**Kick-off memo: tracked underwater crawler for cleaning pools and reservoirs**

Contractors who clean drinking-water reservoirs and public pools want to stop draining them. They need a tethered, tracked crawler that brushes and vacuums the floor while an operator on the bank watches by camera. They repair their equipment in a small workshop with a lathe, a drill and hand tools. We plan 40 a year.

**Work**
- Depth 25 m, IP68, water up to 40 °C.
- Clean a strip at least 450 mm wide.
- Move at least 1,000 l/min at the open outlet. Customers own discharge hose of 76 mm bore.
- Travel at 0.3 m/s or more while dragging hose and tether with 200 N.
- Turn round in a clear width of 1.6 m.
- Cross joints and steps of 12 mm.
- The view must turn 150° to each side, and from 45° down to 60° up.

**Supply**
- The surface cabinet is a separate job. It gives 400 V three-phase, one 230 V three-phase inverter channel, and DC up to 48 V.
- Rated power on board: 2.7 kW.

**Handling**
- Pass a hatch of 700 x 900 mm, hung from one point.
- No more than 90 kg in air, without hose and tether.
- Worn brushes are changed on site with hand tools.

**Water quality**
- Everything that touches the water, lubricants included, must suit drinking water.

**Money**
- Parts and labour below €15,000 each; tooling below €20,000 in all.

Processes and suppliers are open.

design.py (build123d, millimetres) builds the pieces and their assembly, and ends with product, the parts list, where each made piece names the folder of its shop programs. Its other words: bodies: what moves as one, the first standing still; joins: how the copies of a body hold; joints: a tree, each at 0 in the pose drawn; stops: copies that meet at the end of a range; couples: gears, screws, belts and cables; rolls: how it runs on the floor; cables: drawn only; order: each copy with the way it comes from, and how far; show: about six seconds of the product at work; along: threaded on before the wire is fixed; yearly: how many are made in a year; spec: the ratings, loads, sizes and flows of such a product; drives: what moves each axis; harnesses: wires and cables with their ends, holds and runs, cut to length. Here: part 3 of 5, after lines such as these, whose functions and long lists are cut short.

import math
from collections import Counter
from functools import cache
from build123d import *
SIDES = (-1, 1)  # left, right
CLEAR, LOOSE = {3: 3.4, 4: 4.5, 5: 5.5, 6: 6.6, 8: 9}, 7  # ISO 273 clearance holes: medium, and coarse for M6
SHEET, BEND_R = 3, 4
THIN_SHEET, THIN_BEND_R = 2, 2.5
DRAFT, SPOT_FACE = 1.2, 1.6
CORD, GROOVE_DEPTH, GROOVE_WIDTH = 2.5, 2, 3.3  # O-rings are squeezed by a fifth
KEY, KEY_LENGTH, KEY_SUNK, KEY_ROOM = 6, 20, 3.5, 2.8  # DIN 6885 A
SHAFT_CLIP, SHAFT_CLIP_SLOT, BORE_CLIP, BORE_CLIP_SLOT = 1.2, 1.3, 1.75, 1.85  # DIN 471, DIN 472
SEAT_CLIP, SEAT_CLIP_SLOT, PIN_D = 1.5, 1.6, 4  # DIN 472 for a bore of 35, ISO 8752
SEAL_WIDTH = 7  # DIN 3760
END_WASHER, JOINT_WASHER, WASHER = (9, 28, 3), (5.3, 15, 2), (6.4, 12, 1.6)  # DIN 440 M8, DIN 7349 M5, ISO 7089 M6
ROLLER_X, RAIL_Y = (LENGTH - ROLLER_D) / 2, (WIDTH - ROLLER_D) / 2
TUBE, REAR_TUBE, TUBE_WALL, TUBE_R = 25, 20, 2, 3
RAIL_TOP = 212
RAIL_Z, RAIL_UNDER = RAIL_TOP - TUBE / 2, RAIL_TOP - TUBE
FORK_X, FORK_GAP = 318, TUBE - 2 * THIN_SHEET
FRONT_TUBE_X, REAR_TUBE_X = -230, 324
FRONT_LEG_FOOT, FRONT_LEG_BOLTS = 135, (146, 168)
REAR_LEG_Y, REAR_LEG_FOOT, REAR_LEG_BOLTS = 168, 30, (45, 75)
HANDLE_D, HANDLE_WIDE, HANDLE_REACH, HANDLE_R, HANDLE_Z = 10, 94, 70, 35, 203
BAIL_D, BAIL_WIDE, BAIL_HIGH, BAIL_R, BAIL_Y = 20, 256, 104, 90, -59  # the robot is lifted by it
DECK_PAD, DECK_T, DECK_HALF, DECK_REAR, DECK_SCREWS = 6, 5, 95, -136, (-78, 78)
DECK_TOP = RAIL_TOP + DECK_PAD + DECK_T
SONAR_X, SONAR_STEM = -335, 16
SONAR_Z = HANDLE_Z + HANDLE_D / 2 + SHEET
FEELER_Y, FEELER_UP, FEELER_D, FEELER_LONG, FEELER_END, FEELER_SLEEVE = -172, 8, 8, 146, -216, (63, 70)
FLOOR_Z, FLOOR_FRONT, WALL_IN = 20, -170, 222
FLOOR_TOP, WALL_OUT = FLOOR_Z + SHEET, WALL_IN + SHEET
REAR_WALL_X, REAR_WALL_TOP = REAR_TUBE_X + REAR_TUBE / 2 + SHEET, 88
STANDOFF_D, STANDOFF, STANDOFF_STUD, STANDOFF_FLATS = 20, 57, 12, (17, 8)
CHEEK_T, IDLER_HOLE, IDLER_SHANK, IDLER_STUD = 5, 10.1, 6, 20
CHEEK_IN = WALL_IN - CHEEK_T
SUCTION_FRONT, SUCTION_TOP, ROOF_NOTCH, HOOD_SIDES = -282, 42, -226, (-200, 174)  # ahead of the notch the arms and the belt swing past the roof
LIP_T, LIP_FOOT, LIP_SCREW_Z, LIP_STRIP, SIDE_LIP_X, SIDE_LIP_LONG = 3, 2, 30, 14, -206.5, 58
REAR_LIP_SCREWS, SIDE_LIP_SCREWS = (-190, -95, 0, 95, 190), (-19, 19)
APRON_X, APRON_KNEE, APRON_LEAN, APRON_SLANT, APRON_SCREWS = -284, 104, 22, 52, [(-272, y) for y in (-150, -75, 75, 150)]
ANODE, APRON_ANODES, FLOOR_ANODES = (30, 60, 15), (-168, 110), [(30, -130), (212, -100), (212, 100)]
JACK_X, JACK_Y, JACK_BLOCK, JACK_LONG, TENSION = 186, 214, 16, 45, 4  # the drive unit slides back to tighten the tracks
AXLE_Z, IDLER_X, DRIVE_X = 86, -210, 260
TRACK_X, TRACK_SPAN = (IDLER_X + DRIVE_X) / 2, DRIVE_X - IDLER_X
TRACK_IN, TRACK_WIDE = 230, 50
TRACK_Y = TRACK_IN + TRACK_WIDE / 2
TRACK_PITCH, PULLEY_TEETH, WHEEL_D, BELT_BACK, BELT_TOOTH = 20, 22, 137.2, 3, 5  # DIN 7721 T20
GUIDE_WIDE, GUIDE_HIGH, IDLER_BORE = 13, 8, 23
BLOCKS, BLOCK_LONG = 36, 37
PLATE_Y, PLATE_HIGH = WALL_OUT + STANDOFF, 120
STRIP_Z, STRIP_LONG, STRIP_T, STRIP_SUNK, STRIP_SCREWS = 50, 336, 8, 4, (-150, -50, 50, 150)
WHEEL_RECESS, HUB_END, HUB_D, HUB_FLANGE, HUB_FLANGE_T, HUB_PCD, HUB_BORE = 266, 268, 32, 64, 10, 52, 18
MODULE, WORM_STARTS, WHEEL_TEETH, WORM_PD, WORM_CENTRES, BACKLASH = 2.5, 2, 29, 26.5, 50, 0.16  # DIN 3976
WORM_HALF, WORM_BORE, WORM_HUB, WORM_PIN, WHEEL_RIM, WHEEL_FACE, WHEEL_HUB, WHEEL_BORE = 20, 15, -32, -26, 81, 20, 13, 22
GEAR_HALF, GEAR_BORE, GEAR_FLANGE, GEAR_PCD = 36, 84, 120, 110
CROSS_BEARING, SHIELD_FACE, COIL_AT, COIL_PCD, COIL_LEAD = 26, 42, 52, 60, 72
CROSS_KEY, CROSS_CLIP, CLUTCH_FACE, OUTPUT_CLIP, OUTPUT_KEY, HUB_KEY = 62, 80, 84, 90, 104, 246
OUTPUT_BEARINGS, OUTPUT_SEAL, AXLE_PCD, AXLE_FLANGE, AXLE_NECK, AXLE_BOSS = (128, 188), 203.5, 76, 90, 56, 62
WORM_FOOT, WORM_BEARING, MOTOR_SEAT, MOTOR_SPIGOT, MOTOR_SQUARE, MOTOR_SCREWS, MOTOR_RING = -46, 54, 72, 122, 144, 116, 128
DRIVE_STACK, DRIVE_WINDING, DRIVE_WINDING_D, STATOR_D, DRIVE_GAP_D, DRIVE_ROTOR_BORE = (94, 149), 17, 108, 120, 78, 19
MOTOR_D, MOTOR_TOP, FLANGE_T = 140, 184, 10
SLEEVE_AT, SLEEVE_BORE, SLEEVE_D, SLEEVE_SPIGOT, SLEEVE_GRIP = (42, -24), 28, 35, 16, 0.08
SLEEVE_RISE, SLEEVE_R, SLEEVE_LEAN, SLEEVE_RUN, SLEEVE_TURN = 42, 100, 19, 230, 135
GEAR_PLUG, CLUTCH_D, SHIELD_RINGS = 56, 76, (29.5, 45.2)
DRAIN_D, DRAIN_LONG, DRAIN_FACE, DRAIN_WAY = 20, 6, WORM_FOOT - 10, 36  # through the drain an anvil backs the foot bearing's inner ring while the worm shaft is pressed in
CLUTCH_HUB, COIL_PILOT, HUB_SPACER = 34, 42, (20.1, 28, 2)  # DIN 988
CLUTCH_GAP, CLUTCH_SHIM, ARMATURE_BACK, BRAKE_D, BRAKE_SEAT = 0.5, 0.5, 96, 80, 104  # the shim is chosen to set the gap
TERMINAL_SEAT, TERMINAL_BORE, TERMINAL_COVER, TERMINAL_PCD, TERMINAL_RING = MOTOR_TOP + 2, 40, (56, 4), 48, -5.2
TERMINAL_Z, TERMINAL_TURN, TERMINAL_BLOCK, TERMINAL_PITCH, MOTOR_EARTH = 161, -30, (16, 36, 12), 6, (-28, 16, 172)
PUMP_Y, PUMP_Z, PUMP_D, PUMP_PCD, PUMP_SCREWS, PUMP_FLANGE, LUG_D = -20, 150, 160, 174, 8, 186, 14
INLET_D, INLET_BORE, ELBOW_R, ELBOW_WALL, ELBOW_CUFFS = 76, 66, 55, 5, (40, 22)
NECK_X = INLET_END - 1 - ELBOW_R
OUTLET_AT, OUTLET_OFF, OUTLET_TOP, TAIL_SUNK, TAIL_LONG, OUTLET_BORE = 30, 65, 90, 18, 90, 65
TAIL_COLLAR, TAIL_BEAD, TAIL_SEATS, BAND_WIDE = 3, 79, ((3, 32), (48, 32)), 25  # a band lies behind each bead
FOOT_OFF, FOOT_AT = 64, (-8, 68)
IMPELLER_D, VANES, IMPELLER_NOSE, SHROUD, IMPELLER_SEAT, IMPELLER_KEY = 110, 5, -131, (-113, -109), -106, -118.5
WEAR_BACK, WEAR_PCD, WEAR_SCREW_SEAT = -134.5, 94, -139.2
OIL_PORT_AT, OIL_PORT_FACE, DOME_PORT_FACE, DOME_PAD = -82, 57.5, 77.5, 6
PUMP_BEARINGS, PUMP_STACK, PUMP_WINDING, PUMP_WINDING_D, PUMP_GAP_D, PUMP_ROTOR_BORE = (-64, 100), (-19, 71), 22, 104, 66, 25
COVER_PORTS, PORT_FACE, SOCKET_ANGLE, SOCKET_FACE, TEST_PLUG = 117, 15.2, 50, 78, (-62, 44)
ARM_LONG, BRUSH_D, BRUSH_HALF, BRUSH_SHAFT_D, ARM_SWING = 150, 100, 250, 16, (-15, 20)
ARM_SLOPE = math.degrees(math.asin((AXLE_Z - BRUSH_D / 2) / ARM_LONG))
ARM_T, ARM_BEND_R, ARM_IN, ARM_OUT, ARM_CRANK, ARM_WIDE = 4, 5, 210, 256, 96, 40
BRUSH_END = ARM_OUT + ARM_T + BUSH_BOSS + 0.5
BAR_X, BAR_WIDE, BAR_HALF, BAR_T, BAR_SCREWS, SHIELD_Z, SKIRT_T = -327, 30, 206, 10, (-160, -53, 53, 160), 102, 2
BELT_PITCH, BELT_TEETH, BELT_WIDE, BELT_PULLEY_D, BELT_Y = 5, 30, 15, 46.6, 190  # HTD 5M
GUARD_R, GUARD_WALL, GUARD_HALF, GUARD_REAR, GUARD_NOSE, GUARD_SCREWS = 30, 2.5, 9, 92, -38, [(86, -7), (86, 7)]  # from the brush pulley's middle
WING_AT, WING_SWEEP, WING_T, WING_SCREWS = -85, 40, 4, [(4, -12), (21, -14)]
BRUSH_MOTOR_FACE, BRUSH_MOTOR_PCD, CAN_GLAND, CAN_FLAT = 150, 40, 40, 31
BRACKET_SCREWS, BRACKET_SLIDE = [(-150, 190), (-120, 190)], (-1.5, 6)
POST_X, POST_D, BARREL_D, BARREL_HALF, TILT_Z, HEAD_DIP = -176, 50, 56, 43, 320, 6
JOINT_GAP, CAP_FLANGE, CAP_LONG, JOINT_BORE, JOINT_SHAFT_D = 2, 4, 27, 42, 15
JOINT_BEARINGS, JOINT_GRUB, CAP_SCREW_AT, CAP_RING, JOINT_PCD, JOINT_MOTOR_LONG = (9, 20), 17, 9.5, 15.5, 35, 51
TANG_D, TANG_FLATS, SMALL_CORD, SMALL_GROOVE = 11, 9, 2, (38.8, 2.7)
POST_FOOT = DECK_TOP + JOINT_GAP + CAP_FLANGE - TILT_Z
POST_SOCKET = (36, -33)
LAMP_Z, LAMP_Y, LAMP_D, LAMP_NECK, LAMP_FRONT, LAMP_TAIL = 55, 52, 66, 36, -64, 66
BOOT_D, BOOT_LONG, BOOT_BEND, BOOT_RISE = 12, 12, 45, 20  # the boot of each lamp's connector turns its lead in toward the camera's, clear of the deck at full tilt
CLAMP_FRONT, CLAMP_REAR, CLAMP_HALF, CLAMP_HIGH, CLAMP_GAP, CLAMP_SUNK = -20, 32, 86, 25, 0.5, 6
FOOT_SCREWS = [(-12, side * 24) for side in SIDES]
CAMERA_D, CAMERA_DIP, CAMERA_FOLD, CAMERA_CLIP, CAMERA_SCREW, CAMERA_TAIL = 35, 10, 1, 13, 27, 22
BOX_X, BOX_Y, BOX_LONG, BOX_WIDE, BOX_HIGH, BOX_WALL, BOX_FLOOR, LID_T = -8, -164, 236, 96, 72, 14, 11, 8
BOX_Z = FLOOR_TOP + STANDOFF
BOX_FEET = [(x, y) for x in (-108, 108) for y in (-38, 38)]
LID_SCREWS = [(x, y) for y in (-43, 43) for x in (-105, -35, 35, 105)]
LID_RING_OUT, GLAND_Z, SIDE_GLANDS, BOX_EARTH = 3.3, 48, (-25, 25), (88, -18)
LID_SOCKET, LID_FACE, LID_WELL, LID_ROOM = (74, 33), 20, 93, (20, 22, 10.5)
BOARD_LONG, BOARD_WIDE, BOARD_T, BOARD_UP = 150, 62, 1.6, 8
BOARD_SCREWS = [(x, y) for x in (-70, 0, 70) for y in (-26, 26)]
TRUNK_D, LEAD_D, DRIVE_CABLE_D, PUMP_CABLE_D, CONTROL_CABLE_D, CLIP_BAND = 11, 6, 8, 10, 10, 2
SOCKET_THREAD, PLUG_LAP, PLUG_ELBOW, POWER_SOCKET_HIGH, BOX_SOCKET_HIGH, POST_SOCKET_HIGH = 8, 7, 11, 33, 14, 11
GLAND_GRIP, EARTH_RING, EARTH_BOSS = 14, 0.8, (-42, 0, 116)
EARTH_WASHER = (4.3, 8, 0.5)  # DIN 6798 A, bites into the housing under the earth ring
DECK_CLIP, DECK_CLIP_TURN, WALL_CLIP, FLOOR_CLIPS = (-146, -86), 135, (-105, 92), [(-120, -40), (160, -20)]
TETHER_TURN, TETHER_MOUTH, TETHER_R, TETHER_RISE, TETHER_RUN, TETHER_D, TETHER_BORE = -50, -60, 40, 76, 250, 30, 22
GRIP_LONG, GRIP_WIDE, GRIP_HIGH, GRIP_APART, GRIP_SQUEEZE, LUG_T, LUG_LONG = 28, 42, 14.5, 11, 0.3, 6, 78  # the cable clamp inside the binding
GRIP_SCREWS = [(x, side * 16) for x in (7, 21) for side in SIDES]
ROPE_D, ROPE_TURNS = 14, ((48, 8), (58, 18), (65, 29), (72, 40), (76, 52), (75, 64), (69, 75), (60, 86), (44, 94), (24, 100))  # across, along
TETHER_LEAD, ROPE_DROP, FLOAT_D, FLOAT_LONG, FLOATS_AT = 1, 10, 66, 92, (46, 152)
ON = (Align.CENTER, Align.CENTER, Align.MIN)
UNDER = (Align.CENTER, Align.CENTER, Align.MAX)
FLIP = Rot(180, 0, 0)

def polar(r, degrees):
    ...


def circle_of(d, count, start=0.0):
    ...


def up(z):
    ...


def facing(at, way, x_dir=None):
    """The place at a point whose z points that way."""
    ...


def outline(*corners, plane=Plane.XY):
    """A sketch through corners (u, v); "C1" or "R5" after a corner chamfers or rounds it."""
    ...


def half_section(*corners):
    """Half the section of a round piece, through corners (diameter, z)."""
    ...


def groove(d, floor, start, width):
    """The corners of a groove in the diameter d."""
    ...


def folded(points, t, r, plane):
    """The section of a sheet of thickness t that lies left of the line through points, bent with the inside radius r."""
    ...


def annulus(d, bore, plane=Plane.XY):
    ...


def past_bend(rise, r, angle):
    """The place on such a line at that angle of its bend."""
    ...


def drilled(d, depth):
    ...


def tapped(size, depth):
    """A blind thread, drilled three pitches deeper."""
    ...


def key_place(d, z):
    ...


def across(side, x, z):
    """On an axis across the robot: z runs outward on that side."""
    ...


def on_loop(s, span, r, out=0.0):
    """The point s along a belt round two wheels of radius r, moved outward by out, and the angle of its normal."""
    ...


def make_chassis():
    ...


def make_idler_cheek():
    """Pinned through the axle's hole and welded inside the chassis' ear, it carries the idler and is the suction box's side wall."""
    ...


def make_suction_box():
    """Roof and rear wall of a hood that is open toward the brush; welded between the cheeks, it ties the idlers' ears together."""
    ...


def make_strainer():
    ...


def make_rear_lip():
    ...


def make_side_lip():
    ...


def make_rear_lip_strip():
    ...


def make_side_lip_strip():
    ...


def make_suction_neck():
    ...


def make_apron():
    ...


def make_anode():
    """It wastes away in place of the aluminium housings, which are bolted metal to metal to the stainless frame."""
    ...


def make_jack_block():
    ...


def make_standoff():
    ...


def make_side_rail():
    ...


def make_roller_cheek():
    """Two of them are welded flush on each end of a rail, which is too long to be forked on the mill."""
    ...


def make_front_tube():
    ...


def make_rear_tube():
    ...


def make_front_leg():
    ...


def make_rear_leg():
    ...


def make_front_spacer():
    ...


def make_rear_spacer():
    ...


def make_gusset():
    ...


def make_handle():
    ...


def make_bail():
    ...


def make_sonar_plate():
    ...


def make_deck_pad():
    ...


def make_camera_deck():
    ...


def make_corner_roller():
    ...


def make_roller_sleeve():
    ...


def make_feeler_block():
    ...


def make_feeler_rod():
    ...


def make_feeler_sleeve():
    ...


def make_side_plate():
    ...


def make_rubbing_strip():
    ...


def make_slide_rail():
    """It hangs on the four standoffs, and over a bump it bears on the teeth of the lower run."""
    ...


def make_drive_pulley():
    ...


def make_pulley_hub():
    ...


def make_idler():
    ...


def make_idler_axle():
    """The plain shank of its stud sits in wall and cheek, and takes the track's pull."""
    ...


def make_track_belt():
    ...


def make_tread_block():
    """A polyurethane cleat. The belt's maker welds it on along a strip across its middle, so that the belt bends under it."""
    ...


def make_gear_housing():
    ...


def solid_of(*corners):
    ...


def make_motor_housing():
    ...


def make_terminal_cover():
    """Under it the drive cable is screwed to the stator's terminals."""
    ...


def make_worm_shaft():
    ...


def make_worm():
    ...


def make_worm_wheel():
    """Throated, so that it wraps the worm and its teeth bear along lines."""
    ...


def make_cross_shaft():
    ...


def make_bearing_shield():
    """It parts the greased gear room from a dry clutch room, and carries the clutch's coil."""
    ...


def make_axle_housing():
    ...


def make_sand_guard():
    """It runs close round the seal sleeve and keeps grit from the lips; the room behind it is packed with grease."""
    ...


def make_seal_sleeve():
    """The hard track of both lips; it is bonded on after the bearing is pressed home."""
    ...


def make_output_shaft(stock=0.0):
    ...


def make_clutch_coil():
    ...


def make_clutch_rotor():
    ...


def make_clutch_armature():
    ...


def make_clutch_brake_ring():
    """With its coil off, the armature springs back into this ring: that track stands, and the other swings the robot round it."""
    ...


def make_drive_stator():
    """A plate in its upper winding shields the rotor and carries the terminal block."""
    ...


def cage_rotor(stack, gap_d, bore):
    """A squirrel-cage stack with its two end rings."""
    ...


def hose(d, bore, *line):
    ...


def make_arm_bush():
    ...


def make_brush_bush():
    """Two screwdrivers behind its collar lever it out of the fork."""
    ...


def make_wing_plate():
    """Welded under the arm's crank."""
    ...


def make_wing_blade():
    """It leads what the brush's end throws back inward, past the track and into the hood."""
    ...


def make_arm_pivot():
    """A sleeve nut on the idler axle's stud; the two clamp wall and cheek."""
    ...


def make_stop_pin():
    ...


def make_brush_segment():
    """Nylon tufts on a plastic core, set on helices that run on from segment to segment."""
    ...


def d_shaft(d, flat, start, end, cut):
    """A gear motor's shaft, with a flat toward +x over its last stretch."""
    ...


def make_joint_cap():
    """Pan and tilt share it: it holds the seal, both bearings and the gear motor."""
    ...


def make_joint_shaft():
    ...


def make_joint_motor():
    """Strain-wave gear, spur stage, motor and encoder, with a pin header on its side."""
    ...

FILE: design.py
def make_camera_foot():
    with BuildPart() as part:
        tongue = polar(22, CAMERA_DIP)
        extrude(folded([(CAMERA_FOLD + tongue[0], SHEET + tongue[1]), (CAMERA_FOLD, SHEET), (CLAMP_FRONT, SHEET)], SHEET, BEND_R, Plane.XZ), 35, both=True)
        with BuildSketch(), Locations((CLAMP_FRONT, 0)):
            RectangleRounded(24, 24, 4)  # room for the camera's nose
        extrude(amount=SHEET, mode=Mode.SUBTRACT)
        with Locations(FOOT_SCREWS):
            Hole(CLEAR[5] / 2)
        with Locations(CAMERA_SEAT * Pos(0, -CAMERA_SCREW)):
            drilled(CLEAR[5], SHEET)
    return part.part


def lamp_boot(along=BOOT_LONG):
    return up(LAMP_TAIL) * Rot(0, BOOT_BEND, 0) * up(along)


def make_lamp():
    """Along z from its face to the end of its moulded connector."""
    face, back = LAMP_FRONT, CLAMP_FRONT - 1
    with BuildPart() as part:
        revolve(half_section((0, face + 4), (60, face + 4), (60, face), (LAMP_D, face, "R1.5"), *groove(LAMP_D, LAMP_D - 2, face + 12, 1.5), (LAMP_D, back, "R6"), (LAMP_NECK, back), (LAMP_NECK, CLAMP_REAR + 2, "C1"),
                             (23, CLAMP_REAR + 2), (23, LAMP_TAIL - 10, "R2"), (BOOT_D, LAMP_TAIL - 7), (BOOT_D, LAMP_TAIL), (0, LAMP_TAIL)), Axis.Z)
        with Locations(lamp_boot(0)):
            Sphere(BOOT_D / 2 + 1)
            Cone(BOOT_D / 2, BOOT_D / 3, BOOT_LONG, align=ON)
    return part.part


def make_camera():
    return solid_of((0, -77), (28, -77), (28, -80), (CAMERA_D + 1, -80, "C1"), (CAMERA_D + 1, -68), (CAMERA_D - 4, -64), (CAMERA_D - 4, -44), (CAMERA_D, -40), *groove(CAMERA_D, CAMERA_D - 2, -17, 1.5),
                    (CAMERA_D, 9, "C2"), (14, 9), (10, CAMERA_TAIL), (0, CAMERA_TAIL))


def make_sonar():
    with BuildPart() as part:
        revolve(half_section((0, -26), (SONAR_STEM, -26, "C1"), (SONAR_STEM, 0), (50, 0, "R5"), *groove(50, 47, 21, 2), (50, 25), (47, 25), (47, 35, "C1.5"), (0, 35)), Axis.Z)
        with Locations(up(35)), PolarLocations(17, 6):
            Cylinder(2.75, 1.5, align=ON)
    return part.part


# ---------------------------------------------------------------- junction box
def box_plan(inset, plane=Plane.XY):
    """The box's outline, that far inside its walls' outer faces."""
    with BuildSketch(plane) as sketch:
        RectangleRounded(BOX_LONG - 2 * inset, BOX_WIDE - 2 * inset, 9 + BOX_WALL - inset if inset else 8)
    return sketch.sketch


def make_junction_box():
    top, ring = Plane.XY.offset(BOX_HIGH), BOX_WALL - LID_RING_OUT
    with BuildPart() as part:
        extrude(box_plan(0), BOX_HIGH)
        extrude(box_plan(BOX_WALL, top), BOX_FLOOR - BOX_HIGH, mode=Mode.SUBTRACT)
        extrude(box_plan(ring - GROOVE_WIDTH / 2, top) - box_plan(ring + GROOVE_WIDTH / 2, top), -GROOVE_DEPTH, mode=Mode.SUBTRACT)
        with Locations(top), Locations(LID_SCREWS):
            tapped(4, 10)
        with Locations(FLIP), Locations(BOX_FEET):
            tapped(6, 14)
        with Locations(up(BOX_FLOOR)), Locations(BOARD_SCREWS):
            tapped(3, 7)
        with Locations((*BOX_EARTH, BOX_FLOOR)):
            tapped(4, 6.5)
        for ports, thread in ((BOX_GLANDS, 12), ([TETHER_GLAND], 20), ([BOX_PLUG], 10)):
            with Locations(ports):
                drilled(thread, BOX_WALL + 3)
    return part.part


def box_lid_body(stock=0.0):
    x, z = LID_SOCKET
    with BuildPart() as part:
        extrude(box_plan(0, Plane.XY.offset(-stock)), LID_T + stock, taper=DRAFT)
        with BuildPart() as hump:
            extrude(outline((-19, 2), (19, 2), (17.5, z + 18, "R16"), (-17.5, z + 18, "R16"), plane=Plane.YZ), BOX_LONG / 2)
            extrude(outline((x - 4, 0), (BOX_LONG / 2 - 2, 0), (BOX_LONG / 2 - 4, z + 20), (x - 1.5, z + 20), plane=Plane.XZ), BOX_WIDE, both=True, mode=Mode.INTERSECT)
            fillet(hump.faces().sort_by(Axis.X)[-1].edges().sort_by(Axis.Z)[1:], 14)
        fillet(part.edges(Select.NEW), 2)
    return part.part


def make_box_lid():
    x, z = LID_SOCKET
    with BuildPart() as part:
        add(box_lid_body())
        with Locations(up(LID_T)), Locations(LID_SCREWS):
            drilled(CLEAR[4], LID_T)
        with BuildSketch(), Locations((LID_WELL, 0)):
            RectangleRounded(*LID_ROOM[:2], 5.5)
        extrude(amount=z + LID_ROOM[2], mode=Mode.SUBTRACT)
        with Locations(facing((x, 0, z), (-1, 0, 0), (0, 1, 0))):
            Box(2 * LID_FACE, 2 * LID_FACE, 4, align=ON, mode=Mode.SUBTRACT)
            drilled(20, LID_WELL - x)  # socket, M20 x 1.5
    return part.part


def make_lid_ring():
    with BuildPart() as part:
        path = box_plan(BOX_WALL - LID_RING_OUT).wire()
        sweep(annulus(CORD, 0, Plane(path @ 0, z_dir=path % 0)), path)
    return part.part


def make_control_board():
    with BuildPart() as part:
        Box(BOARD_LONG, BOARD_WIDE, BOARD_T, align=ON)
        with Locations(BOARD_SCREWS):
            Hole(3.2 / 2)
    return part.part


def make_cable_bracket():
    """It stands under one of the lid's screws and holds the head's cables in line with their plug."""
    y, back = LID_SCREWS[1][1], -clip_rise(TRUNK_D)
    with BuildPart() as part:
        extrude(folded([(y - 6, 0), (back, 0), (back, BRACKET_CLIP_Z + 8)], THIN_SHEET, THIN_BEND_R, Plane.YZ), 20, both=True)
        fillet(part.edges().filter_by(Axis.Y).group_by(Axis.Z)[-1] + part.edges().filter_by(Axis.Z).group_by(Axis.Y)[0], 3)
        with Locations((0, y)):
            Hole(CLEAR[4] / 2)
        with Locations(facing((0, back, BRACKET_CLIP_Z), (0, 1, 0))):
            drilled(CLEAR[5], THIN_SHEET)
    return part.part


# ---------------------------------------------------------------- tether
def make_tether_sleeve(bore=TETHER_BORE):
    return hose(TETHER_D, bore, TETHER_LEAD, TETHER_R, TETHER_RISE, TETHER_RUN)


def make_tether_lug():
    """Welded on the bail, it takes the tether's pull from the cable clamp."""
    with BuildPart() as part:
        extrude(outline((0, -GRIP_WIDE / 2, "R3"), (LUG_LONG, -GRIP_WIDE / 2, "R12"), (LUG_LONG, GRIP_WIDE / 2, "R12"), (0, GRIP_WIDE / 2, "R3")), LUG_T)
        with Locations(GRIP_SCREWS):
            Hole(5 / 2)
    return part.part


def make_tether_clamp():
    """Two of them squeeze the jackets of the pump cable and the control cable, whose axes lie at z = 0."""
    with BuildPart() as part:
        with BuildSketch(Plane.XY.offset(-CLAMP_GAP)):
            RectangleRounded(GRIP_LONG, GRIP_WIDE, 3, align=(Align.MIN, Align.CENTER))
        extrude(amount=-GRIP_HIGH)
        with Locations([facing((0, side * GRIP_APART / 2, GRIP_SQUEEZE), (1, 0, 0)) for side in SIDES]):
            Hole(PUMP_CABLE_D / 2)
        with Locations(GRIP_SCREWS):
            Hole(CLEAR[5] / 2)
    return part.part


def make_tether_binding():
    """Turns of rope that lash the sleeve, which eases the cables' bend, to the bail."""
    under = CLAMP_GAP + GRIP_HIGH + LUG_T
    with BuildPart() as part:
        with BuildSketch(Plane.XZ.rotated((0, 0, 200))), Locations([(d / 2, z) for d, z in ROPE_TURNS]):
            Circle(ROPE_D / 2)
        revolve(axis=Axis.Z)
        for place, piece in ((TETHER, make_tether_sleeve(0)), (BAIL, make_bail()), (LUG, make_tether_lug())):
            add(BINDING.inverse() * place * piece, mode=Mode.SUBTRACT)
        with Locations((ROPE_DROP - 1, 0)):
            Box(2 * under - 1, GRIP_WIDE + 1, GRIP_LONG + 2, align=ON, mode=Mode.SUBTRACT)
    return part.solids().sort_by(SortBy.VOLUME)[-1]


def make_float_sleeve():
    return solid_of((SLEEVE_D - 1, 0), (48, 0, "R5"), (48, SLEEVE_RUN - 4, "R5"), (SLEEVE_D - 1, SLEEVE_RUN - 4))


def make_float():
    return solid_of((TETHER_D - 1, 0), (TETHER_D + 12, 0), (FLOAT_D, 22, "R40"), (FLOAT_D, FLOAT_LONG - 22, "R40"), (TETHER_D + 12, FLOAT_LONG), (TETHER_D - 1, FLOAT_LONG))


# ---------------------------------------------------------------- standard parts
HEADS = {"ISO4762": {3: (5.5, 3, 2.5), 4: (7, 4, 3), 5: (8.5, 5, 4), 6: (10, 6, 5), 8: (13, 8, 6)},
         "ISO7380": {4: (7.6, 2.2, 2.5), 5: (9.5, 2.75, 3), 6: (10.5, 3.3, 4)},
         "ISO10642": {3: (6.72, 0, 2), 5: (11.2, 0, 3), 6: (13.44, 0, 4)},
         "ISO4017": {6: (10, 4, 10)},
         "ISO4026": {4: (4, 0, 2), 5: (5, 0, 2.5)}}  # across, high, key
NUTS = {5: (8, 4.7, 6.2), 6: (10, 5.2, 7)}  # ISO 7040: flats, hexagon's height, height


def hexagon(flats, z):
    with BuildSketch(Plane.XY.offset(z)) as sketch:
        RegularPolygon(flats / 2, 6, major_radius=False)
    return sketch.sketch


@cache
def screw(name):
    kind, size = name.split(" M")
    d, long = map(int, size.split("x"))
    wide, high, key = HEADS[kind][d]
    head = {"ISO4762": [(d, 0), (wide, 0), (wide, high, "C0.4")], "ISO7380": [(d, 0), (wide, 0), (wide, 0.15 * high), (0.8 * wide, 0.65 * high), (0.48 * wide, high)],
            "ISO10642": [(d, (d - wide) / 2), (wide, 0)]}.get(kind, [(d, 0)])
    with BuildPart() as part:
        revolve(half_section((0, -long), (d, -long, "C0.4"), *head, (0, high)), Axis.Z)
        if kind == "ISO4017":
            extrude(hexagon(key, 0), high)
        else:
            extrude(hexagon(key, high), -0.4 * d, mode=Mode.SUBTRACT)
    return part.part


@cache
def nut(d, flats=None, high=None):
    with BuildPart() as part:
        extrude(hexagon(flats or NUTS[d][0], 0), high or NUTS[d][1])
        if not flats:
            Cylinder(0.44 * NUTS[d][0], NUTS[d][2], align=ON)
        Hole(d / 2)
    return part.part


@cache
def ring(bore, d, high):
    with BuildPart() as part:
        extrude(annulus(d, bore), high)
    return part.part


@cache
def o_ring(bore, cord=CORD):
    with BuildPart() as part:
        Torus((bore + cord) / 2, cord / 2)
    return part.part


BEARINGS = {"6004": (20, 27, 42, 12), "6201": (12, 18.4, 32, 10), "6203": (17, 24.4, 40, 12), "6204": (20, 28.6, 47, 14), "6802": (15, 17.9, 24, 5)}  # bore, inner ring, outside, width


def inner_ring(name):
    bore, between, _, wide = BEARINGS[name]
    return ring(bore, between, wide)


def outer_ring(name):
    _, between, d, wide = BEARINGS[name]
    return ring(between + 0.1, d, wide)


SHAFT_CLIPS = {20: (19, 4, 2.6), 22: (21, 4.2, 2.8)}  # DIN 471: groove, lug, back
BORE_CLIPS = {35: (37, 5.4, 3.4, 6.5), 42: (44.5, 5.9, 4.1, 7.1), 47: (49.5, 6.4, 4.4, 7.3)}  # DIN 472: groove, lug, back, gap


@cache
def shaft_circlip(d, gap=3.6, wide=4, hole=2):
    seat, lug, back = SHAFT_CLIPS[d]
    r, off = seat / 2, (gap + wide) / 2
    with BuildPart() as part:
        with BuildSketch() as flat:
            with Locations((0, 0.2 * back)):
                Circle(r + 0.8 * back)
            with Locations([(side * off, -0.6 * r) for side in SIDES]):
                Rectangle(wide, r + lug, align=(Align.CENTER, Align.MAX))
            Circle(r + lug, mode=Mode.INTERSECT)
            Circle(r, mode=Mode.SUBTRACT)
            Rectangle(gap, r + 2 * lug, align=(Align.CENTER, Align.MAX), mode=Mode.SUBTRACT)
            fillet(flat.vertices(), 0.15 * back)
            with Locations([(side * off, -math.sqrt((r + lug - hole) ** 2 - off**2)) for side in SIDES]):
                Circle(hole / 2, mode=Mode.SUBTRACT)
        extrude(amount=SHAFT_CLIP)
    return part.part


@cache
def bore_circlip(d, t=BORE_CLIP, hole=2.5):
    seat, lug, back, gap = BORE_CLIPS[d]
    r, off = seat / 2, gap / 2 + hole
    turn = math.asin(off / (r - lug + hole))
    with BuildPart() as part:
        with BuildSketch() as flat:
            Circle(r + back)
            with Locations((0, -0.2 * back)):
                Circle(r - 0.8 * back, mode=Mode.SUBTRACT)
            with Locations(Rot(0, 0, math.degrees(turn)) * Pos(-gap / 4, -r)):
                Rectangle(2 * hole + gap / 2, 2 * lug)
            mirror(about=Plane.YZ)
            Circle(r, mode=Mode.INTERSECT)
            Rectangle(gap, seat, align=(Align.CENTER, Align.MAX), mode=Mode.SUBTRACT)
            fillet(flat.vertices(), 0.2 * back)
            with Locations([(side * off, -off / math.tan(turn)) for side in SIDES]):
                Circle(hole / 2, mode=Mode.SUBTRACT)
        extrude(amount=t)
    return part.part


@cache
def lip_seal(d, outside):
    """DIN 3760 A; its open side, toward the pressure, is at +z."""
    w, outside = SEAL_WIDTH, outside + 0.2  # its press allowance
    return solid_of((d + 3, 0), (outside, 0, "C0.4"), (outside, w, "C0.4"), (outside - 3, w), (outside - 3, 2), (d + 4.5, 2), (d + 4.5, w - 0.4), (d + 3, w - 0.4), (d, 5.2), (d, 4.6), (d + 3, 2))


@cache
def make_key():
    with BuildPart() as part:
        with BuildSketch():
            SlotOverall(KEY_LENGTH, KEY)
        extrude(amount=KEY)
    return part.part


@cache
def flanged_bush(bore, d, long, flange, t):
    return solid_of((bore, t - long), (d, t - long, "C0.4"), (d, 0), (flange, 0), (flange, t), (bore, t, "C0.5"))


@cache
def gland(thread, flats, high, cable):
    with BuildPart() as part:
        revolve(half_section((0, -6), (thread, -6), (thread, 0), (flats - 2, 0), (flats - 2, high, "R3"), (0, high)), Axis.Z)
        extrude(hexagon(flats, 0), 4)
        extrude(hexagon(flats, 7), high - 12)
        Hole(cable / 2)
    return part.part


def make_drive_gland():
    """Over its seal a saddle clamp holds the cable against a pull."""
    with BuildPart() as part:
        add(gland(16, 18, 21, DRIVE_CABLE_D))
        with BuildSketch(Plane.XY.offset(20)):
            RectangleRounded(23, 13, 3)
        extrude(amount=8)
        Hole(DRIVE_CABLE_D / 2)
    return part.part


@cache
def screw_plug(thread, head, high, long=8):
    with BuildPart() as part:
        revolve(half_section((0, -long), (thread, -long, "C0.8"), (thread, 0), (head, 0), (head, high, "C0.5"), (0, high)), Axis.Z)
        extrude(hexagon(thread / 2, high), -4, mode=Mode.SUBTRACT)
    return part.part


def make_blanking_plug():
    with BuildPart() as part:
        extrude(hexagon(26, 0), 13)
        revolve(half_section((0, 0), (30, 0), (30, 13, "C2"), (0, 13)), Axis.Z, mode=Mode.INTERSECT)
        Cylinder(8, 10, align=UNDER)
    return part.part


def wet_socket(thread, flats, high):
    """The bulkhead half of a wet-mate connector."""
    with BuildPart() as part:
        revolve(half_section((0, -SOCKET_THREAD), (thread, -SOCKET_THREAD, "C0.8"), (thread, high), (0, high)), Axis.Z)
        extrude(hexagon(flats, 0), high - PLUG_LAP)
    return part.part


def wet_plug(thread, d, long):
    return solid_of((thread, 0), (d, 0), (d, long - 8, "R2"), (d - 8, long, "R2"), (0, long), (0, PLUG_LAP), (thread, PLUG_LAP))


def plug_tail(d, long, tail):
    return facing((tail, 0, long - PLUG_ELBOW), (1, 0, 0))


def angled_plug(thread, d, long, tail):
    """Its cable leaves along +x."""
    with BuildPart() as part:
        revolve(half_section((thread, 0), (d, 0), (d, long, "R5"), (0, long), (0, PLUG_LAP), (thread, PLUG_LAP)).rotate(Axis.Z, 180), Axis.Z)
        with Locations(plug_tail(d, long, tail)):
            Cone(0.36 * d, 0.24 * d, tail, align=UNDER)
    return part.part


def locking_sleeve(bore, d, long):
    with BuildPart() as part:
        revolve(half_section((bore, 0), (d, 0, "C1"), (d, long, "R3"), (bore, long)), Axis.Z)
        with Locations(up(5)), PolarLocations(d / 2 + 1, 12, 15):
            Cylinder(2.2, long, align=ON, mode=Mode.SUBTRACT)
    return part.part


@cache
def hose_clip(d, wide=12):
    with BuildPart() as part:
        extrude(annulus(d + 1.6, d), wide)
        with Locations((d / 2 + 4.3, 0, wide / 2)):
            Box(8, 16, wide - 1)
            Cylinder(3.5, wide + 14, rotation=(90, 0, 0))
    return part.part


def clip_rise(d):
    return d / 2 + CLIP_BAND


def clip_reach(d):
    return d / 2 + 9.5


@cache
def p_clip(d, wide=12):
    """The cable runs along y over the origin, the screw stands at +x."""
    with BuildPart() as part:
        with BuildSketch(Plane.XZ):
            Rectangle(clip_reach(d) + 6, CLIP_BAND, align=Align.MIN)
            with Locations((0, clip_rise(d))):
                Circle(clip_rise(d))
                Circle(d / 2, mode=Mode.SUBTRACT)
        extrude(amount=wide / 2, both=True)
        with Locations((clip_reach(d), 0)):
            Hole(5.3 / 2)
    return part.part


@cache
def make_board_standoff():
    with BuildPart() as part:
        extrude(hexagon(5.5, 0), BOARD_UP)
        Cylinder(1.5, 6, align=UNDER)
        with Locations(up(BOARD_UP)):
            drilled(3, 7)
    return part.part


# ---------------------------------------------------------------- places
AXLES = [across(side, DRIVE_X, AXLE_Z) for side in SIDES]
IDLERS = [across(side, IDLER_X, AXLE_Z) for side in SIDES]

ARMS = [place * Rot(0, 0, -side * ARM_SLOPE) for side, place in zip(SIDES, IDLERS)]
PLATES = [facing((TRACK_X, 0, AXLE_Z), (0, side, 0), (-side, 0, 0)) for side in SIDES]
STRIPS = [place * Pos(0, STRIP_Z - AXLE_Z) for place in PLATES]
BELTS = [Pos(TRACK_X, side * TRACK_Y, AXLE_Z) * Rot(90, 0, 0) for side in SIDES]
ROLLERS = [Pos(x, side * RAIL_Y, RAIL_Z) for side in SIDES for x in (-ROLLER_X, ROLLER_X)]
BAIL = Pos(REAR_TUBE_X, BAIL_Y, RAIL_TOP + REAR_TUBE)
FEELER = facing((FEELER_END, FEELER_Y, RAIL_TOP + FEELER_UP), (-1, 0, 0))
FRONT_BOLTS = [across(side, FRONT_TUBE_X, z) * up(WALL_OUT) for side in SIDES for z in FRONT_LEG_BOLTS]
REAR_BOLTS = [facing((REAR_WALL_X, side * REAR_LEG_Y, z), (1, 0, 0)) for side in SIDES for z in REAR_LEG_BOLTS]
REAR_LIP = facing((FLOOR_FRONT - THIN_SHEET, 0, LIP_SCREW_Z), (-1, 0, 0), (0, -1, 0))
SIDE_LIPS = [facing((SIDE_LIP_X, side * CHEEK_IN, LIP_SCREW_Z), (0, -side, 0), (side, 0, 0)) for side in SIDES]
APRON_BACK = Pos(APRON_X, 0, APRON_KNEE) * Rot(0, 90 + APRON_LEAN, 0) * up(THIN_SHEET)
ANODE_SEATS = [*[(APRON_BACK * Pos(ANODE[0] / 2 - APRON_SLANT, y), THIN_SHEET) for y in APRON_ANODES], *[(Pos(*p, FLOOR_TOP), SHEET) for p in FLOOR_ANODES]]  # bare metal, and its thickness

GEAR = Pos(DRIVE_X, 0, AXLE_Z)
WORM = GEAR * Pos(-WORM_CENTRES, 0)
GEAR_DRAIN = Pos(-WORM_CENTRES, 0, DRAIN_FACE) * FLIP
WORM_PIN_PLACE = facing((0, -10, WORM_PIN), (0, 1, 0))
TERMINALS, TERMINAL_SCREWS = up(TERMINAL_Z) * Rot(0, 0, TERMINAL_TURN), circle_of(TERMINAL_PCD, 4, 15)
CROSS = AXLES[1]
CROSS_KEYS = ((WHEEL_BORE, 0), (20, -CROSS_KEY), (20, CROSS_KEY))
OUTPUT_KEYS = ((20, OUTPUT_KEY), (HUB_BORE, HUB_KEY))
CLUTCH_GLAND = facing((-AXLE_BOSS, 0, COIL_LEAD), (-1, 0, 0))
SLEEVE = WORM * Pos(*SLEEVE_AT, MOTOR_TOP) * Rot(0, 0, SLEEVE_TURN)
SLEEVE_UP = SLEEVE * past_bend(SLEEVE_RISE, SLEEVE_R, SLEEVE_LEAN)

PUMP = facing((0, PUMP_Y, PUMP_Z), (1, 0, 0), (0, 1, 0))
PUMP_HOLES = circle_of(PUMP_PCD, PUMP_SCREWS, 180 / PUMP_SCREWS)
OUTLET = facing((OUTLET_OFF, 0, OUTLET_AT), (0, 1, 0), (1, 0, 0))
PUMP_SOCKET = Rot(0, 0, SOCKET_ANGLE) * facing((SOCKET_FACE, 0, COVER_PORTS), (1, 0, 0), (0, 1, 0))
PUMP_PLUG = facing((*TEST_PLUG, COVER_PORTS), (-1, 0, 0), (0, 1, 0))
POWER_PLUG = PUMP * PUMP_SOCKET * up(POWER_SOCKET_HIGH - PLUG_LAP) * Rot(0, 0, 70)
OIL_PORT, DOME_PORT = [facing((r, 0, OIL_PORT_AT), (1, 0, 0), (0, 1, 0)) for r in (OIL_PORT_FACE, DOME_PORT_FACE)]
WEAR_SCREWS = [Pos(*p, WEAR_SCREW_SEAT) * FLIP for p in circle_of(WEAR_PCD, 3, 30)]
TAIL = PUMP * OUTLET * up(OUTLET_TOP)
HOSE = Pos(OUTLET_AT, PUMP_Y + OUTLET_OFF, PUMP_Z + OUTLET_TOP + TAIL_COLLAR)
BANDS_AT = [start - TAIL_COLLAR + (long - BAND_WIDE) / 2 for start, long in TAIL_SEATS]
ELBOW = Pos(NECK_X, PUMP_Y, PUMP_Z - ELBOW_R - ELBOW_CUFFS[0])

BRUSH_DRIVE = IDLERS[1]
BRUSH = ARMS[1] * Pos(-ARM_LONG, 0) * Rot(0, 0, 180)
BRUSH_GLAND = facing((CAN_FLAT, 0, CAN_GLAND), (1, 0, 0))
BAR = Pos(BAR_X, 0, SHIELD_Z + SHEET) * Rot(0, 0, 90)
GUARD = ARMS[1] * Pos(-ARM_LONG, 0, BELT_Y)
LANE = facing((GUARD_NOSE, 0, 1), (-1, 0, 0), (0, 0, 1))
WINGS = [arm * Pos(WING_AT, side * ARM_WIDE / 2, ARM_IN + ARM_T / 2) * Rot(0, -90 - WING_SWEEP, 0) * Rot(90 + 90 * side, 0, 0) for side, arm in zip(SIDES, ARMS)]
WING_SEATS = [place * facing((*p, 0), (0, 0, -side)) * up(WING_T / 2 + LIP_T) for side, place in zip(SIDES, WINGS) for p in WING_SCREWS]

POST = Pos(POST_X, 0, TILT_Z)
PAN_CAP = up(POST_FOOT - CAP_FLANGE)
TILT_CAP, BLIND_CAP = [facing((0, side * (BARREL_HALF + CAP_FLANGE), 0), (0, -side, 0), (1, 0, 0)) for side in (1, -1)]
HEAD_SOCKET = facing((POST_SOCKET[0], 0, POST_SOCKET[1]), (1, 0, 0), (0, 0, -1))
POST_PLUG = POST * HEAD_SOCKET * up(POST_SOCKET_HIGH - PLUG_LAP)
HEAD = POST * Rot(0, -HEAD_DIP, 0)
JOINTS = [POST * PAN_CAP, POST * TILT_CAP]
JOINT_HEADER = facing((-15.3, 0, CAP_LONG + 31), (0, 0, 1), (0, 1, 0))
JOINT_SHAFTS = [POST * PAN_CAP, HEAD * TILT_CAP]
CLAMP = HEAD * up(LAMP_Z)
LAMPS = [CLAMP * facing((0, side * LAMP_Y, 0), (1, 0, 0), (0, -side, 0)) * Rot(0, 0, -side * BOOT_RISE) for side in SIDES]
CAMERA_SEAT = Pos(CAMERA_FOLD, 0, SHEET) * Rot(0, -CAMERA_DIP, 0) * Pos(CAMERA_CLIP, 0)
CAMERA_BAND = CLAMP * up(CLAMP_HIGH) * CAMERA_SEAT
CAMERA = CAMERA_BAND * facing((0, 0, clip_rise(CAMERA_D)), (1, 0, 0))

BOX = Pos(BOX_X, BOX_Y, BOX_Z)
LID = BOX * up(BOX_HIGH)
BOARD = BOX * up(BOX_FLOOR + BOARD_UP)
BOX_GLANDS = [facing((end * BOX_LONG / 2, y, GLAND_Z), (end, 0, 0)) for end in (-1, 1) for y in SIDE_GLANDS]  # sonar, brush, right and left clutch
BOX_PLUG, TETHER_GLAND = [facing((end * BOX_LONG / 2, 0, GLAND_Z), (end, 0, 0)) for end in (-1, 1)]
BOX_SOCKET = LID * facing((LID_SOCKET[0], 0, LID_SOCKET[1]), (-1, 0, 0))
TRUNK_PLUG = BOX_SOCKET * up(BOX_SOCKET_HIGH - PLUG_LAP)
CABLE_BRACKET = LID * Pos(LID_SCREWS[1][0], 0, LID_T)
BRACKET_CLIP_Z = LID_SOCKET[1] - LID_T + clip_reach(TRUNK_D)
TRUNK_CLIPS = [CABLE_BRACKET * facing((0, -clip_rise(TRUNK_D), LID_SOCKET[1] - LID_T), (0, 1, 0), (0, 0, 1)), Pos(*DECK_CLIP, DECK_TOP) * Rot(0, 0, DECK_CLIP_TURN)]
TETHER_CLIP = facing((REAR_WALL_X - SHEET, *WALL_CLIP), (-1, 0, 0), (0, 0, -1))
CLIP_SCREWS = [*[place * Pos(clip_reach(TRUNK_D), 0) for place in TRUNK_CLIPS], TETHER_CLIP * Pos(clip_reach(CONTROL_CABLE_D), 0)]
LEAD_CLIPS = [Pos(x - clip_reach(LEAD_D), y, FLOOR_TOP) for x, y in FLOOR_CLIPS]
SMALL_GLANDS = [*[BOX * place for place in BOX_GLANDS], BRUSH_DRIVE * BRUSH_GLAND]
FLOOR_STANDOFFS = [(x, PUMP_Y + side * FOOT_OFF) for side in SIDES for x in FOOT_AT] + [(BOX_X + x, BOX_Y + y) for x, y in BOX_FEET]
EARTHS = [WORM * Pos(MOTOR_EARTH) * FLIP, PUMP * Pos(EARTH_BOSS) * FLIP, BOX * Pos(*BOX_EARTH, BOX_FLOOR)]
EARTH_RINGS = [p * up(EARTH_WASHER[2]) for p in EARTHS]
FLOOR_SCREWS = BRACKET_SCREWS + FLOOR_CLIPS

LUG = BAIL * up(BAIL_HIGH + BAIL_D / 2) * Rot(0, 0, TETHER_TURN) * Pos(TETHER_MOUTH, 0)
GRIP = LUG * up(LUG_T + GRIP_HIGH + CLAMP_GAP)
TETHER, BINDING = [GRIP * facing(at, (1, 0, 0), (0, 0, 1)) for at in ((GRIP_LONG + 1, 0, 0), (0, 0, -ROPE_DROP))]
TETHER_UP = TETHER * past_bend(TETHER_LEAD, TETHER_R, TETHER_RISE)


def block_place(k):
    """On the belt's back; round the wheels the soft block beds on it."""
    r = PULLEY_TEETH * TRACK_PITCH / (2 * math.pi)
    u, v, angle = on_loop((k + 0.63) * 2 * (TRACK_SPAN + math.pi * r) / BLOCKS, TRACK_SPAN, r, WHEEL_D / 2 + BELT_BACK - r)
    return facing((u, v, 0), (*polar(1, angle), 0), (*polar(1, angle + 90), 0)) * up(0 if angle % 90 == 0 else -0.9)


TREADS = [belt * block_place(k) for belt in BELTS for k in range(BLOCKS)]

# A4-70; a screw that has no lock nut, jam nut or lock washer goes into metal with medium thread lock, which also seals the threads in aluminium
SCREWS = {"Roller screw": "ISO4762 M6x35", "Front leg bolt": "ISO7380 M6x40", "Rear leg bolt": "ISO7380 M6x35", "Deck screw": "ISO10642 M6x12", "Feeler set screw": "ISO4026 M5x6", "Apron screw": "ISO7380 M5x16",
          "Jack screw": f"ISO4017 M6x{JACK_LONG}", "Floor screw": "ISO7380 M6x16", "Floor bolt": "ISO7380 M5x12", "Strip screw": "ISO7380 M6x20", "End screw with thread lock": "ISO4762 M8x16",
          "Pulley screw": "ISO4762 M6x35", "Axle screw": "ISO7380 M6x16", "Axle housing screw": "ISO4762 M5x25", "Coil screw": "ISO4762 M5x35", "Motor housing screw": "ISO4762 M6x16",
          "Dome screw": "ISO4762 M6x25", "Pump cover screw": "ISO4762 M6x25", "Seal cover screw": "ISO10642 M5x16", "Stop screw": "ISO7380 M5x16", "Bar screw": "ISO7380 M5x25", "Bracket bolt": "ISO7380 M5x16",
          "Pulley set screw": "ISO4026 M5x6", "Can screw": "ISO4762 M5x16", "Brush motor screw": "ISO4762 M5x20", "Pan cap screw": "ISO10642 M3x8", "Barrel cap screw": "ISO10642 M3x10",
          "Joint motor screw": "ISO4762 M3x8", "Joint set screw": "ISO4026 M4x5", "Joint screw with thread lock": "ISO7380 M5x10", "Clamp screw": "ISO4762 M5x55", "Foot screw": "ISO4762 M5x50",
          "Band screw": "ISO7380 M5x12", "Deck clip screw": "ISO7380 M5x8", "Lid screw": "ISO4762 M4x16", "Board screw": "ISO4762 M3x8", "Clip screw": "ISO7380 M5x12", "Earth screw": "ISO4762 M4x6",
          "Rear lip screw": "ISO7380 M5x16", "Side lip screw": "ISO7380 M5x10", "Anode screw": "ISO7380 M6x30", "Terminal cover screw": "ISO10642 M3x8", "Wear plate screw": "ISO7380 M5x10",
          "Tail screw": "ISO10642 M5x10", "Wing screw": "ISO7380 M5x10", "Guard screw": "ISO7380 M5x35", "Tether clamp screw": "ISO7380 M5x35"}

if __name__ == "__main__":
    S = {name: screw(size) for name, size in SCREWS.items()}
    rail, front_leg, rear_leg, gusset, roller, roller_sleeve = make_side_rail(), make_front_leg(), make_rear_leg(), make_gusset(), make_corner_roller(), make_roller_sleeve()
    cheek, jack_block, standoff, side_plate, strip, slide_rail = make_roller_cheek(), make_jack_block(), make_standoff(), make_side_plate(), make_rubbing_strip(), make_slide_rail()
    pulley, hub, idler, idler_axle, track_belt, block = make_drive_pulley(), make_pulley_hub(), make_idler(), make_idler_axle(), make_track_belt(), make_tread_block()
    shield, axle_housing, output_shaft = make_bearing_shield(), make_axle_housing(), make_output_shaft()
    coil, clutch_rotor, armature, brake_ring = make_clutch_coil(), make_clutch_rotor(), make_clutch_armature(), make_clutch_brake_ring()
    pivot_bush, brush_bush, arm_pivot, stop_pin, segment = make_arm_bush(), make_brush_bush(), make_arm_pivot(), make_stop_pin(), make_brush_segment()
    joint_cap, joint_shaft, joint_motor, lamp, tether_float = make_joint_cap(), make_joint_shaft(), make_joint_motor(), make_lamp(), make_float()
    idler_cheek, side_lip, side_lip_strip, anode, tether_clamp = make_idler_cheek(), make_side_lip(), make_side_lip_strip(), make_anode(), make_tether_clamp()
    wing_plate, wing_blade, seal_sleeve, sand_guard = make_wing_plate(), make_wing_blade(), make_seal_sleeve(), make_sand_guard()
    joint_output = d_shaft(6, 0.5, -CAP_LONG - 5.9, -JOINT_BEARINGS[0] - 5, 10)
    shaft_ends = [*[p * up(HUB_END) for p in AXLES + IDLERS], BRUSH * FLIP * up(BRUSH_END), BRUSH * up(BRUSH_END), PUMP * up(IMPELLER_NOSE) * FLIP]
    axle_bearings = [p * up(z) for p in AXLES for z in (CROSS_BEARING, *OUTPUT_BEARINGS)]
    motor_bearings = [WORM * up(WORM_BEARING), PUMP * up(PUMP_BEARINGS[0])]
    joint_bearings = [p * up(z) for p in JOINTS for z in JOINT_BEARINGS]
    shaft_clips = [*[p * up(z) for p in AXLES for z in (CROSS_CLIP, OUTPUT_CLIP - SHAFT_CLIP)], motor_bearings[0] * up(14), motor_bearings[1] * up(-SHAFT_CLIP)]
    strip_seats = [p * Pos(x, 0, PLATE_Y + SHEET + STRIP_T - STRIP_SUNK) for p in STRIPS for x in STRIP_SCREWS]
    leg_seats = [p * up(-SHEET - size) * FLIP for bolts, size in ((FRONT_BOLTS, TUBE), (REAR_BOLTS, REAR_TUBE)) for p in bolts]
    ring_middle = up(GROOVE_WIDTH / 2)

    assembly = Compound(children=[
        Pos() * make_chassis(),  # Chassis-1
        *[Pos(0, side * (WALL_IN - CHEEK_T / 2)) * Rot(90, 0, 0) * idler_cheek for side in SIDES],  # Idler cheek
        Pos() * make_suction_box(),  # Suction box-1
        Pos(NECK_X, PUMP_Y, SUCTION_TOP) * make_suction_neck(),  # Suction neck-1
        *[facing((JACK_X, side * JACK_Y, AXLE_Z), (1, 0, 0), (0, 0, 1)) * jack_block for side in SIDES],  # Jack block
        *[facing((DRIVE_X - AXLE_FLANGE / 2 - JACK_LONG, side * JACK_Y, AXLE_Z), (-1, 0, 0)) * S["Jack screw"] for side in SIDES],  # Jack screw
        *[facing((JACK_X - 6, side * JACK_Y, AXLE_Z), (-1, 0, 0), (0, 0, 1)) * nut(6, 10, 3) for side in SIDES],  # Jack nut
        Pos() * make_apron(),  # Apron-1
        Pos() * make_strainer(),  # Strainer-1
        *[Pos(*p, SUCTION_TOP - 2 * THIN_SHEET) * FLIP * S["Apron screw"] for p in APRON_SCREWS],  # Apron screw
        *[Pos(*p, SUCTION_TOP + THIN_SHEET) * nut(5) for p in APRON_SCREWS],  # Apron nut
        REAR_LIP * make_rear_lip(),  # Rear lip-1
        REAR_LIP * up(LIP_T) * make_rear_lip_strip(),  # Rear lip strip-1
        *[REAR_LIP * Pos(x, 0, LIP_T + THIN_SHEET) * S["Rear lip screw"] for x in REAR_LIP_SCREWS],  # Rear lip screw
        *[REAR_LIP * Pos(x, 0, -THIN_SHEET) * FLIP * nut(5) for x in REAR_LIP_SCREWS],  # Rear lip nut
        *[p * side_lip for p in SIDE_LIPS],  # Side lip
        *[p * up(LIP_T) * side_lip_strip for p in SIDE_LIPS],  # Side lip strip
        *[p * Pos(x, 0, LIP_T + THIN_SHEET) * S["Side lip screw"] for p in SIDE_LIPS for x in SIDE_LIP_SCREWS],  # Side lip screw
        *[p * anode for p, _ in ANODE_SEATS],  # Anode
        *[p * up(-t) * FLIP * S["Anode screw"] for p, t in ANODE_SEATS],  # Anode screw
        *[p * up(ANODE[2]) * nut(6) for p, _ in ANODE_SEATS],  # Anode nut
        *[p * Pos(x, 0, WALL_OUT) * standoff for p in STRIPS for x in STRIP_SCREWS],  # Standoff
        *[Pos(*p, BOX_Z) * FLIP * standoff for p in FLOOR_STANDOFFS],  # Standoff
        *[p * Pos(x, 0, WALL_IN) * FLIP * nut(6) for p in STRIPS for x in STRIP_SCREWS],  # Standoff nut
        *[Pos(*p, FLOOR_Z) * FLIP * S["Floor screw"] for p in FLOOR_STANDOFFS],  # Floor screw
        *[Pos(*p, FLOOR_Z) * FLIP * S["Bracket bolt"] for p in BRACKET_SCREWS],  # Bracket bolt
        *[Pos(*p, FLOOR_Z) * FLIP * S["Floor bolt"] for p in FLOOR_CLIPS],  # Floor bolt
        *[Pos(*p, FLOOR_TOP + (SHEET if p in BRACKET_SCREWS else CLIP_BAND)) * nut(5) for p in FLOOR_SCREWS],  # Floor nut

        *[Pos(0, side * RAIL_Y, RAIL_Z) * rail for side in SIDES],  # Side rail
        *[p * Rot(0, 0, 180 * (p.position.X < 0)) * up(z) * cheek for p in ROLLERS for z in (-TUBE / 2, FORK_GAP / 2)],  # Roller cheek
        Pos(FRONT_TUBE_X, 0, RAIL_Z) * Rot(0, 0, 90) * make_front_tube(),  # Front tube-1
        Pos(REAR_TUBE_X, 0, RAIL_TOP + REAR_TUBE / 2) * Rot(0, 0, 90) * make_rear_tube(),  # Rear tube-1
        *[Pos(FRONT_TUBE_X, side * (WALL_IN - TUBE / 2), FRONT_LEG_FOOT) * Rot(0, 0, 90 * side) * front_leg for side in SIDES],  # Front leg
        *[Pos(REAR_TUBE_X, side * REAR_LEG_Y, REAR_LEG_FOOT) * rear_leg for side in SIDES],  # Rear leg
        *[facing((FRONT_TUBE_X - (TUBE + SHEET) / 2, side * (WALL_IN - TUBE / 2), RAIL_UNDER), (side, 0, 0), (0, side, 0)) * gusset for side in SIDES],  # Gusset
        *[p * FLIP * up(SHEET + TUBE_WALL) * make_front_spacer() for p in FRONT_BOLTS],  # Front spacer
        *[p * FLIP * up(SHEET + TUBE_WALL) * make_rear_spacer() for p in REAR_BOLTS],  # Rear spacer
        *[p * S["Front leg bolt"] for p in FRONT_BOLTS],  # Front leg bolt
        *[p * S["Rear leg bolt"] for p in REAR_BOLTS],  # Rear leg bolt
        *[p * ring(*WASHER) for p in leg_seats],  # Leg washer
        *[p * up(WASHER[2]) * nut(6) for p in leg_seats],  # Leg nut
        facing((FRONT_TUBE_X - TUBE / 2, 0, HANDLE_Z), (-1, 0, 0), (0, 0, 1)) * make_handle(),  # Handle-1
        BAIL * make_bail(),  # Bail-1
        Pos(SONAR_X, 0, SONAR_Z - SHEET) * make_sonar_plate(),  # Sonar plate-1
        Pos(SONAR_X, 0, SONAR_Z) * make_sonar(),  # Sonar-1
        Pos(SONAR_X, 0, SONAR_Z - SHEET) * FLIP * locking_sleeve(SONAR_STEM, 28, 14),  # Sonar nut-1
        Pos(FRONT_TUBE_X, 0, RAIL_TOP) * make_deck_pad(),  # Deck pad-1
        Pos(POST_X, 0, DECK_TOP - DECK_T) * make_camera_deck(),  # Camera deck-1
        *[Pos(FRONT_TUBE_X, y, DECK_TOP) * S["Deck screw"] for y in DECK_SCREWS],  # Deck screw
        *[p * roller for p in ROLLERS],  # Corner roller
        *[p * roller_sleeve for p in ROLLERS],  # Roller sleeve
        *[p * up(TUBE / 2) * S["Roller screw"] for p in ROLLERS],  # Roller screw
        *[p * FLIP * up(TUBE / 2) * nut(6) for p in ROLLERS],  # Roller nut
        Pos(FRONT_TUBE_X, FEELER_Y, RAIL_TOP) * make_feeler_block(),  # Feeler block-1
        FEELER * make_feeler_rod(),  # Feeler rod-1
        FEELER * up(FEELER_SLEEVE[0]) * make_feeler_sleeve(),  # Feeler sleeve-1
        Pos(FRONT_TUBE_X, FEELER_Y, RAIL_TOP + FEELER_UP + FEELER_D / 2 + 6) * S["Feeler set screw"],  # Feeler set screw-1

        *[p * up(PLATE_Y) * side_plate for p in PLATES],  # Side plate
        *[p * up(PLATE_Y + SHEET) * strip for p in STRIPS],  # Rubbing strip
        *[p * ring(*WASHER) for p in strip_seats],  # Strip washer
        *[p * up(WASHER[2]) * S["Strip screw"] for p in strip_seats],  # Strip screw
        *[p * up(WALL_OUT + STANDOFF / 2) * slide_rail for p in STRIPS],  # Slide rail
        *[p * track_belt for p in BELTS],  # Track belt
        *[p * block for p in TREADS],  # Tread block
        *[p * up(TRACK_IN) * pulley for p in AXLES],  # Drive pulley
        *[p * up(TRACK_IN) * hub for p in AXLES],  # Pulley hub
        *[p * Pos(*q, WHEEL_RECESS) * ring(*WASHER) for p in AXLES for q in circle_of(HUB_PCD, 4, 45)],  # Pulley washer
        *[p * Pos(*q, WHEEL_RECESS + WASHER[2]) * S["Pulley screw"] for p in AXLES for q in circle_of(HUB_PCD, 4, 45)],  # Pulley screw
        *[p * up(TRACK_IN) * Rot(0, 0, 180 / PULLEY_TEETH) * idler for p in IDLERS],  # Idler
        *[p * q * flanged_bush(20, IDLER_BORE, 16.5, 30, 1.5) for p in IDLERS for q in (up(TRACK_IN) * FLIP, up(WHEEL_RECESS))],  # Idler bush
        *[p * up(WALL_OUT) * idler_axle for p in IDLERS],  # Idler axle
        *[p * ring(*END_WASHER) for p in shaft_ends],  # End washer
        *[p * up(END_WASHER[2]) * S["End screw with thread lock"] for p in shaft_ends],  # End screw with thread lock

        GEAR * make_gear_housing(),  # Gear housing-1
        *[p * screw_plug(10, 14, 3) for p in (GEAR * facing((GEAR_PLUG, 0, 0), (1, 0, 0)), BOX * BOX_PLUG)],  # Test plug
        GEAR * GEAR_DRAIN * screw_plug(DRAIN_D, 24, 3, DRAIN_LONG),  # Drain plug-1
        WORM * make_motor_housing(),  # Motor housing-1
        WORM * up(TERMINAL_SEAT) * make_terminal_cover(),  # Terminal cover-1
        WORM * up(TERMINAL_SEAT + TERMINAL_RING + SMALL_GROOVE[1] / 2) * o_ring(TERMINAL_BORE - 1.6 * SMALL_CORD, SMALL_CORD),  # Terminal cover O-ring-1
        *[WORM * Pos(*p, TERMINAL_SEAT + TERMINAL_COVER[1]) * S["Terminal cover screw"] for p in TERMINAL_SCREWS],  # Terminal cover screw
        WORM * up(MOTOR_SEAT - GROOVE_DEPTH / 2) * o_ring(MOTOR_RING),  # Motor housing O-ring-1
        *[WORM * p * up(MOTOR_SEAT + FLANGE_T - SPOT_FACE) * S["Motor housing screw"] for p in GridLocations(MOTOR_SCREWS, MOTOR_SCREWS, 2, 2)],  # Motor housing screw
        WORM * make_drive_stator(),  # Drive stator-1
        WORM * cage_rotor(DRIVE_STACK, DRIVE_GAP_D, DRIVE_ROTOR_BORE),  # Drive rotor-1
        WORM * make_worm_shaft(),  # Worm shaft-1
        WORM * make_worm(),  # Worm-1
        WORM * WORM_PIN_PLACE * ring(2.4, PIN_D, 20),  # Worm pin-1
        WORM * up(WORM_FOOT) * inner_ring("6201"),  # Worm bearing inner-1
        WORM * up(WORM_FOOT) * outer_ring("6201"),  # Worm bearing outer-1
        *[p * inner_ring("6204") for p in motor_bearings],  # Motor bearing inner
        *[p * outer_ring("6204") for p in motor_bearings],  # Motor bearing outer
        *[p * up(14) * bore_circlip(47) for p in motor_bearings],  # Motor bore circlip
        CROSS * make_cross_shaft(),  # Cross shaft-1
        CROSS * make_worm_wheel(),  # Worm wheel-1
        CROSS * up(-WHEEL_HUB - SHAFT_CLIP) * shaft_circlip(22),  # Wheel circlip-1
        *[CROSS * key_place(*k) * make_key() for k in CROSS_KEYS],  # Cross shaft key
        *[p * key_place(*k) * make_key() for p in AXLES for k in OUTPUT_KEYS],  # Output key
        *[p * inner_ring("6004") for p in axle_bearings],  # Axle bearing inner
        *[p * outer_ring("6004") for p in axle_bearings],  # Axle bearing outer
        *[p * shaft_circlip(20) for p in shaft_clips],  # Shaft circlip
        *[p * up(OUTPUT_BEARINGS[0] - BORE_CLIP) * bore_circlip(42) for p in AXLES],  # Axle bore circlip
        *[p * shield for p in AXLES],  # Bearing shield
        *[p * up(z) * ring_middle * o_ring(GEAR_BORE - 2 * GROOVE_DEPTH) for p in AXLES for z in SHIELD_RINGS],  # Shield O-ring
        *[p * coil for p in AXLES],  # Clutch coil
        *[p * Pos(*q, CROSS_BEARING) * FLIP * S["Coil screw"] for p in AXLES for q in circle_of(COIL_PCD, 3)],  # Coil screw
        *[p * clutch_rotor for p in AXLES],  # Clutch rotor
        *[p * armature for p in AXLES],  # Clutch armature
        *[p * brake_ring for p in AXLES],  # Clutch brake ring
        *[p * up(OUTPUT_BEARINGS[0] - CLUTCH_SHIM) * ring(20.1, 26, CLUTCH_SHIM) for p in AXLES],  # Clutch shim
        *[p * up(z) * ring(*HUB_SPACER) for p in AXLES for z in (CROSS_BEARING + 12, OUTPUT_BEARINGS[0] - CLUTCH_SHIM - HUB_SPACER[2])],  # Hub spacer
        *[p * axle_housing for p in AXLES],  # Axle housing
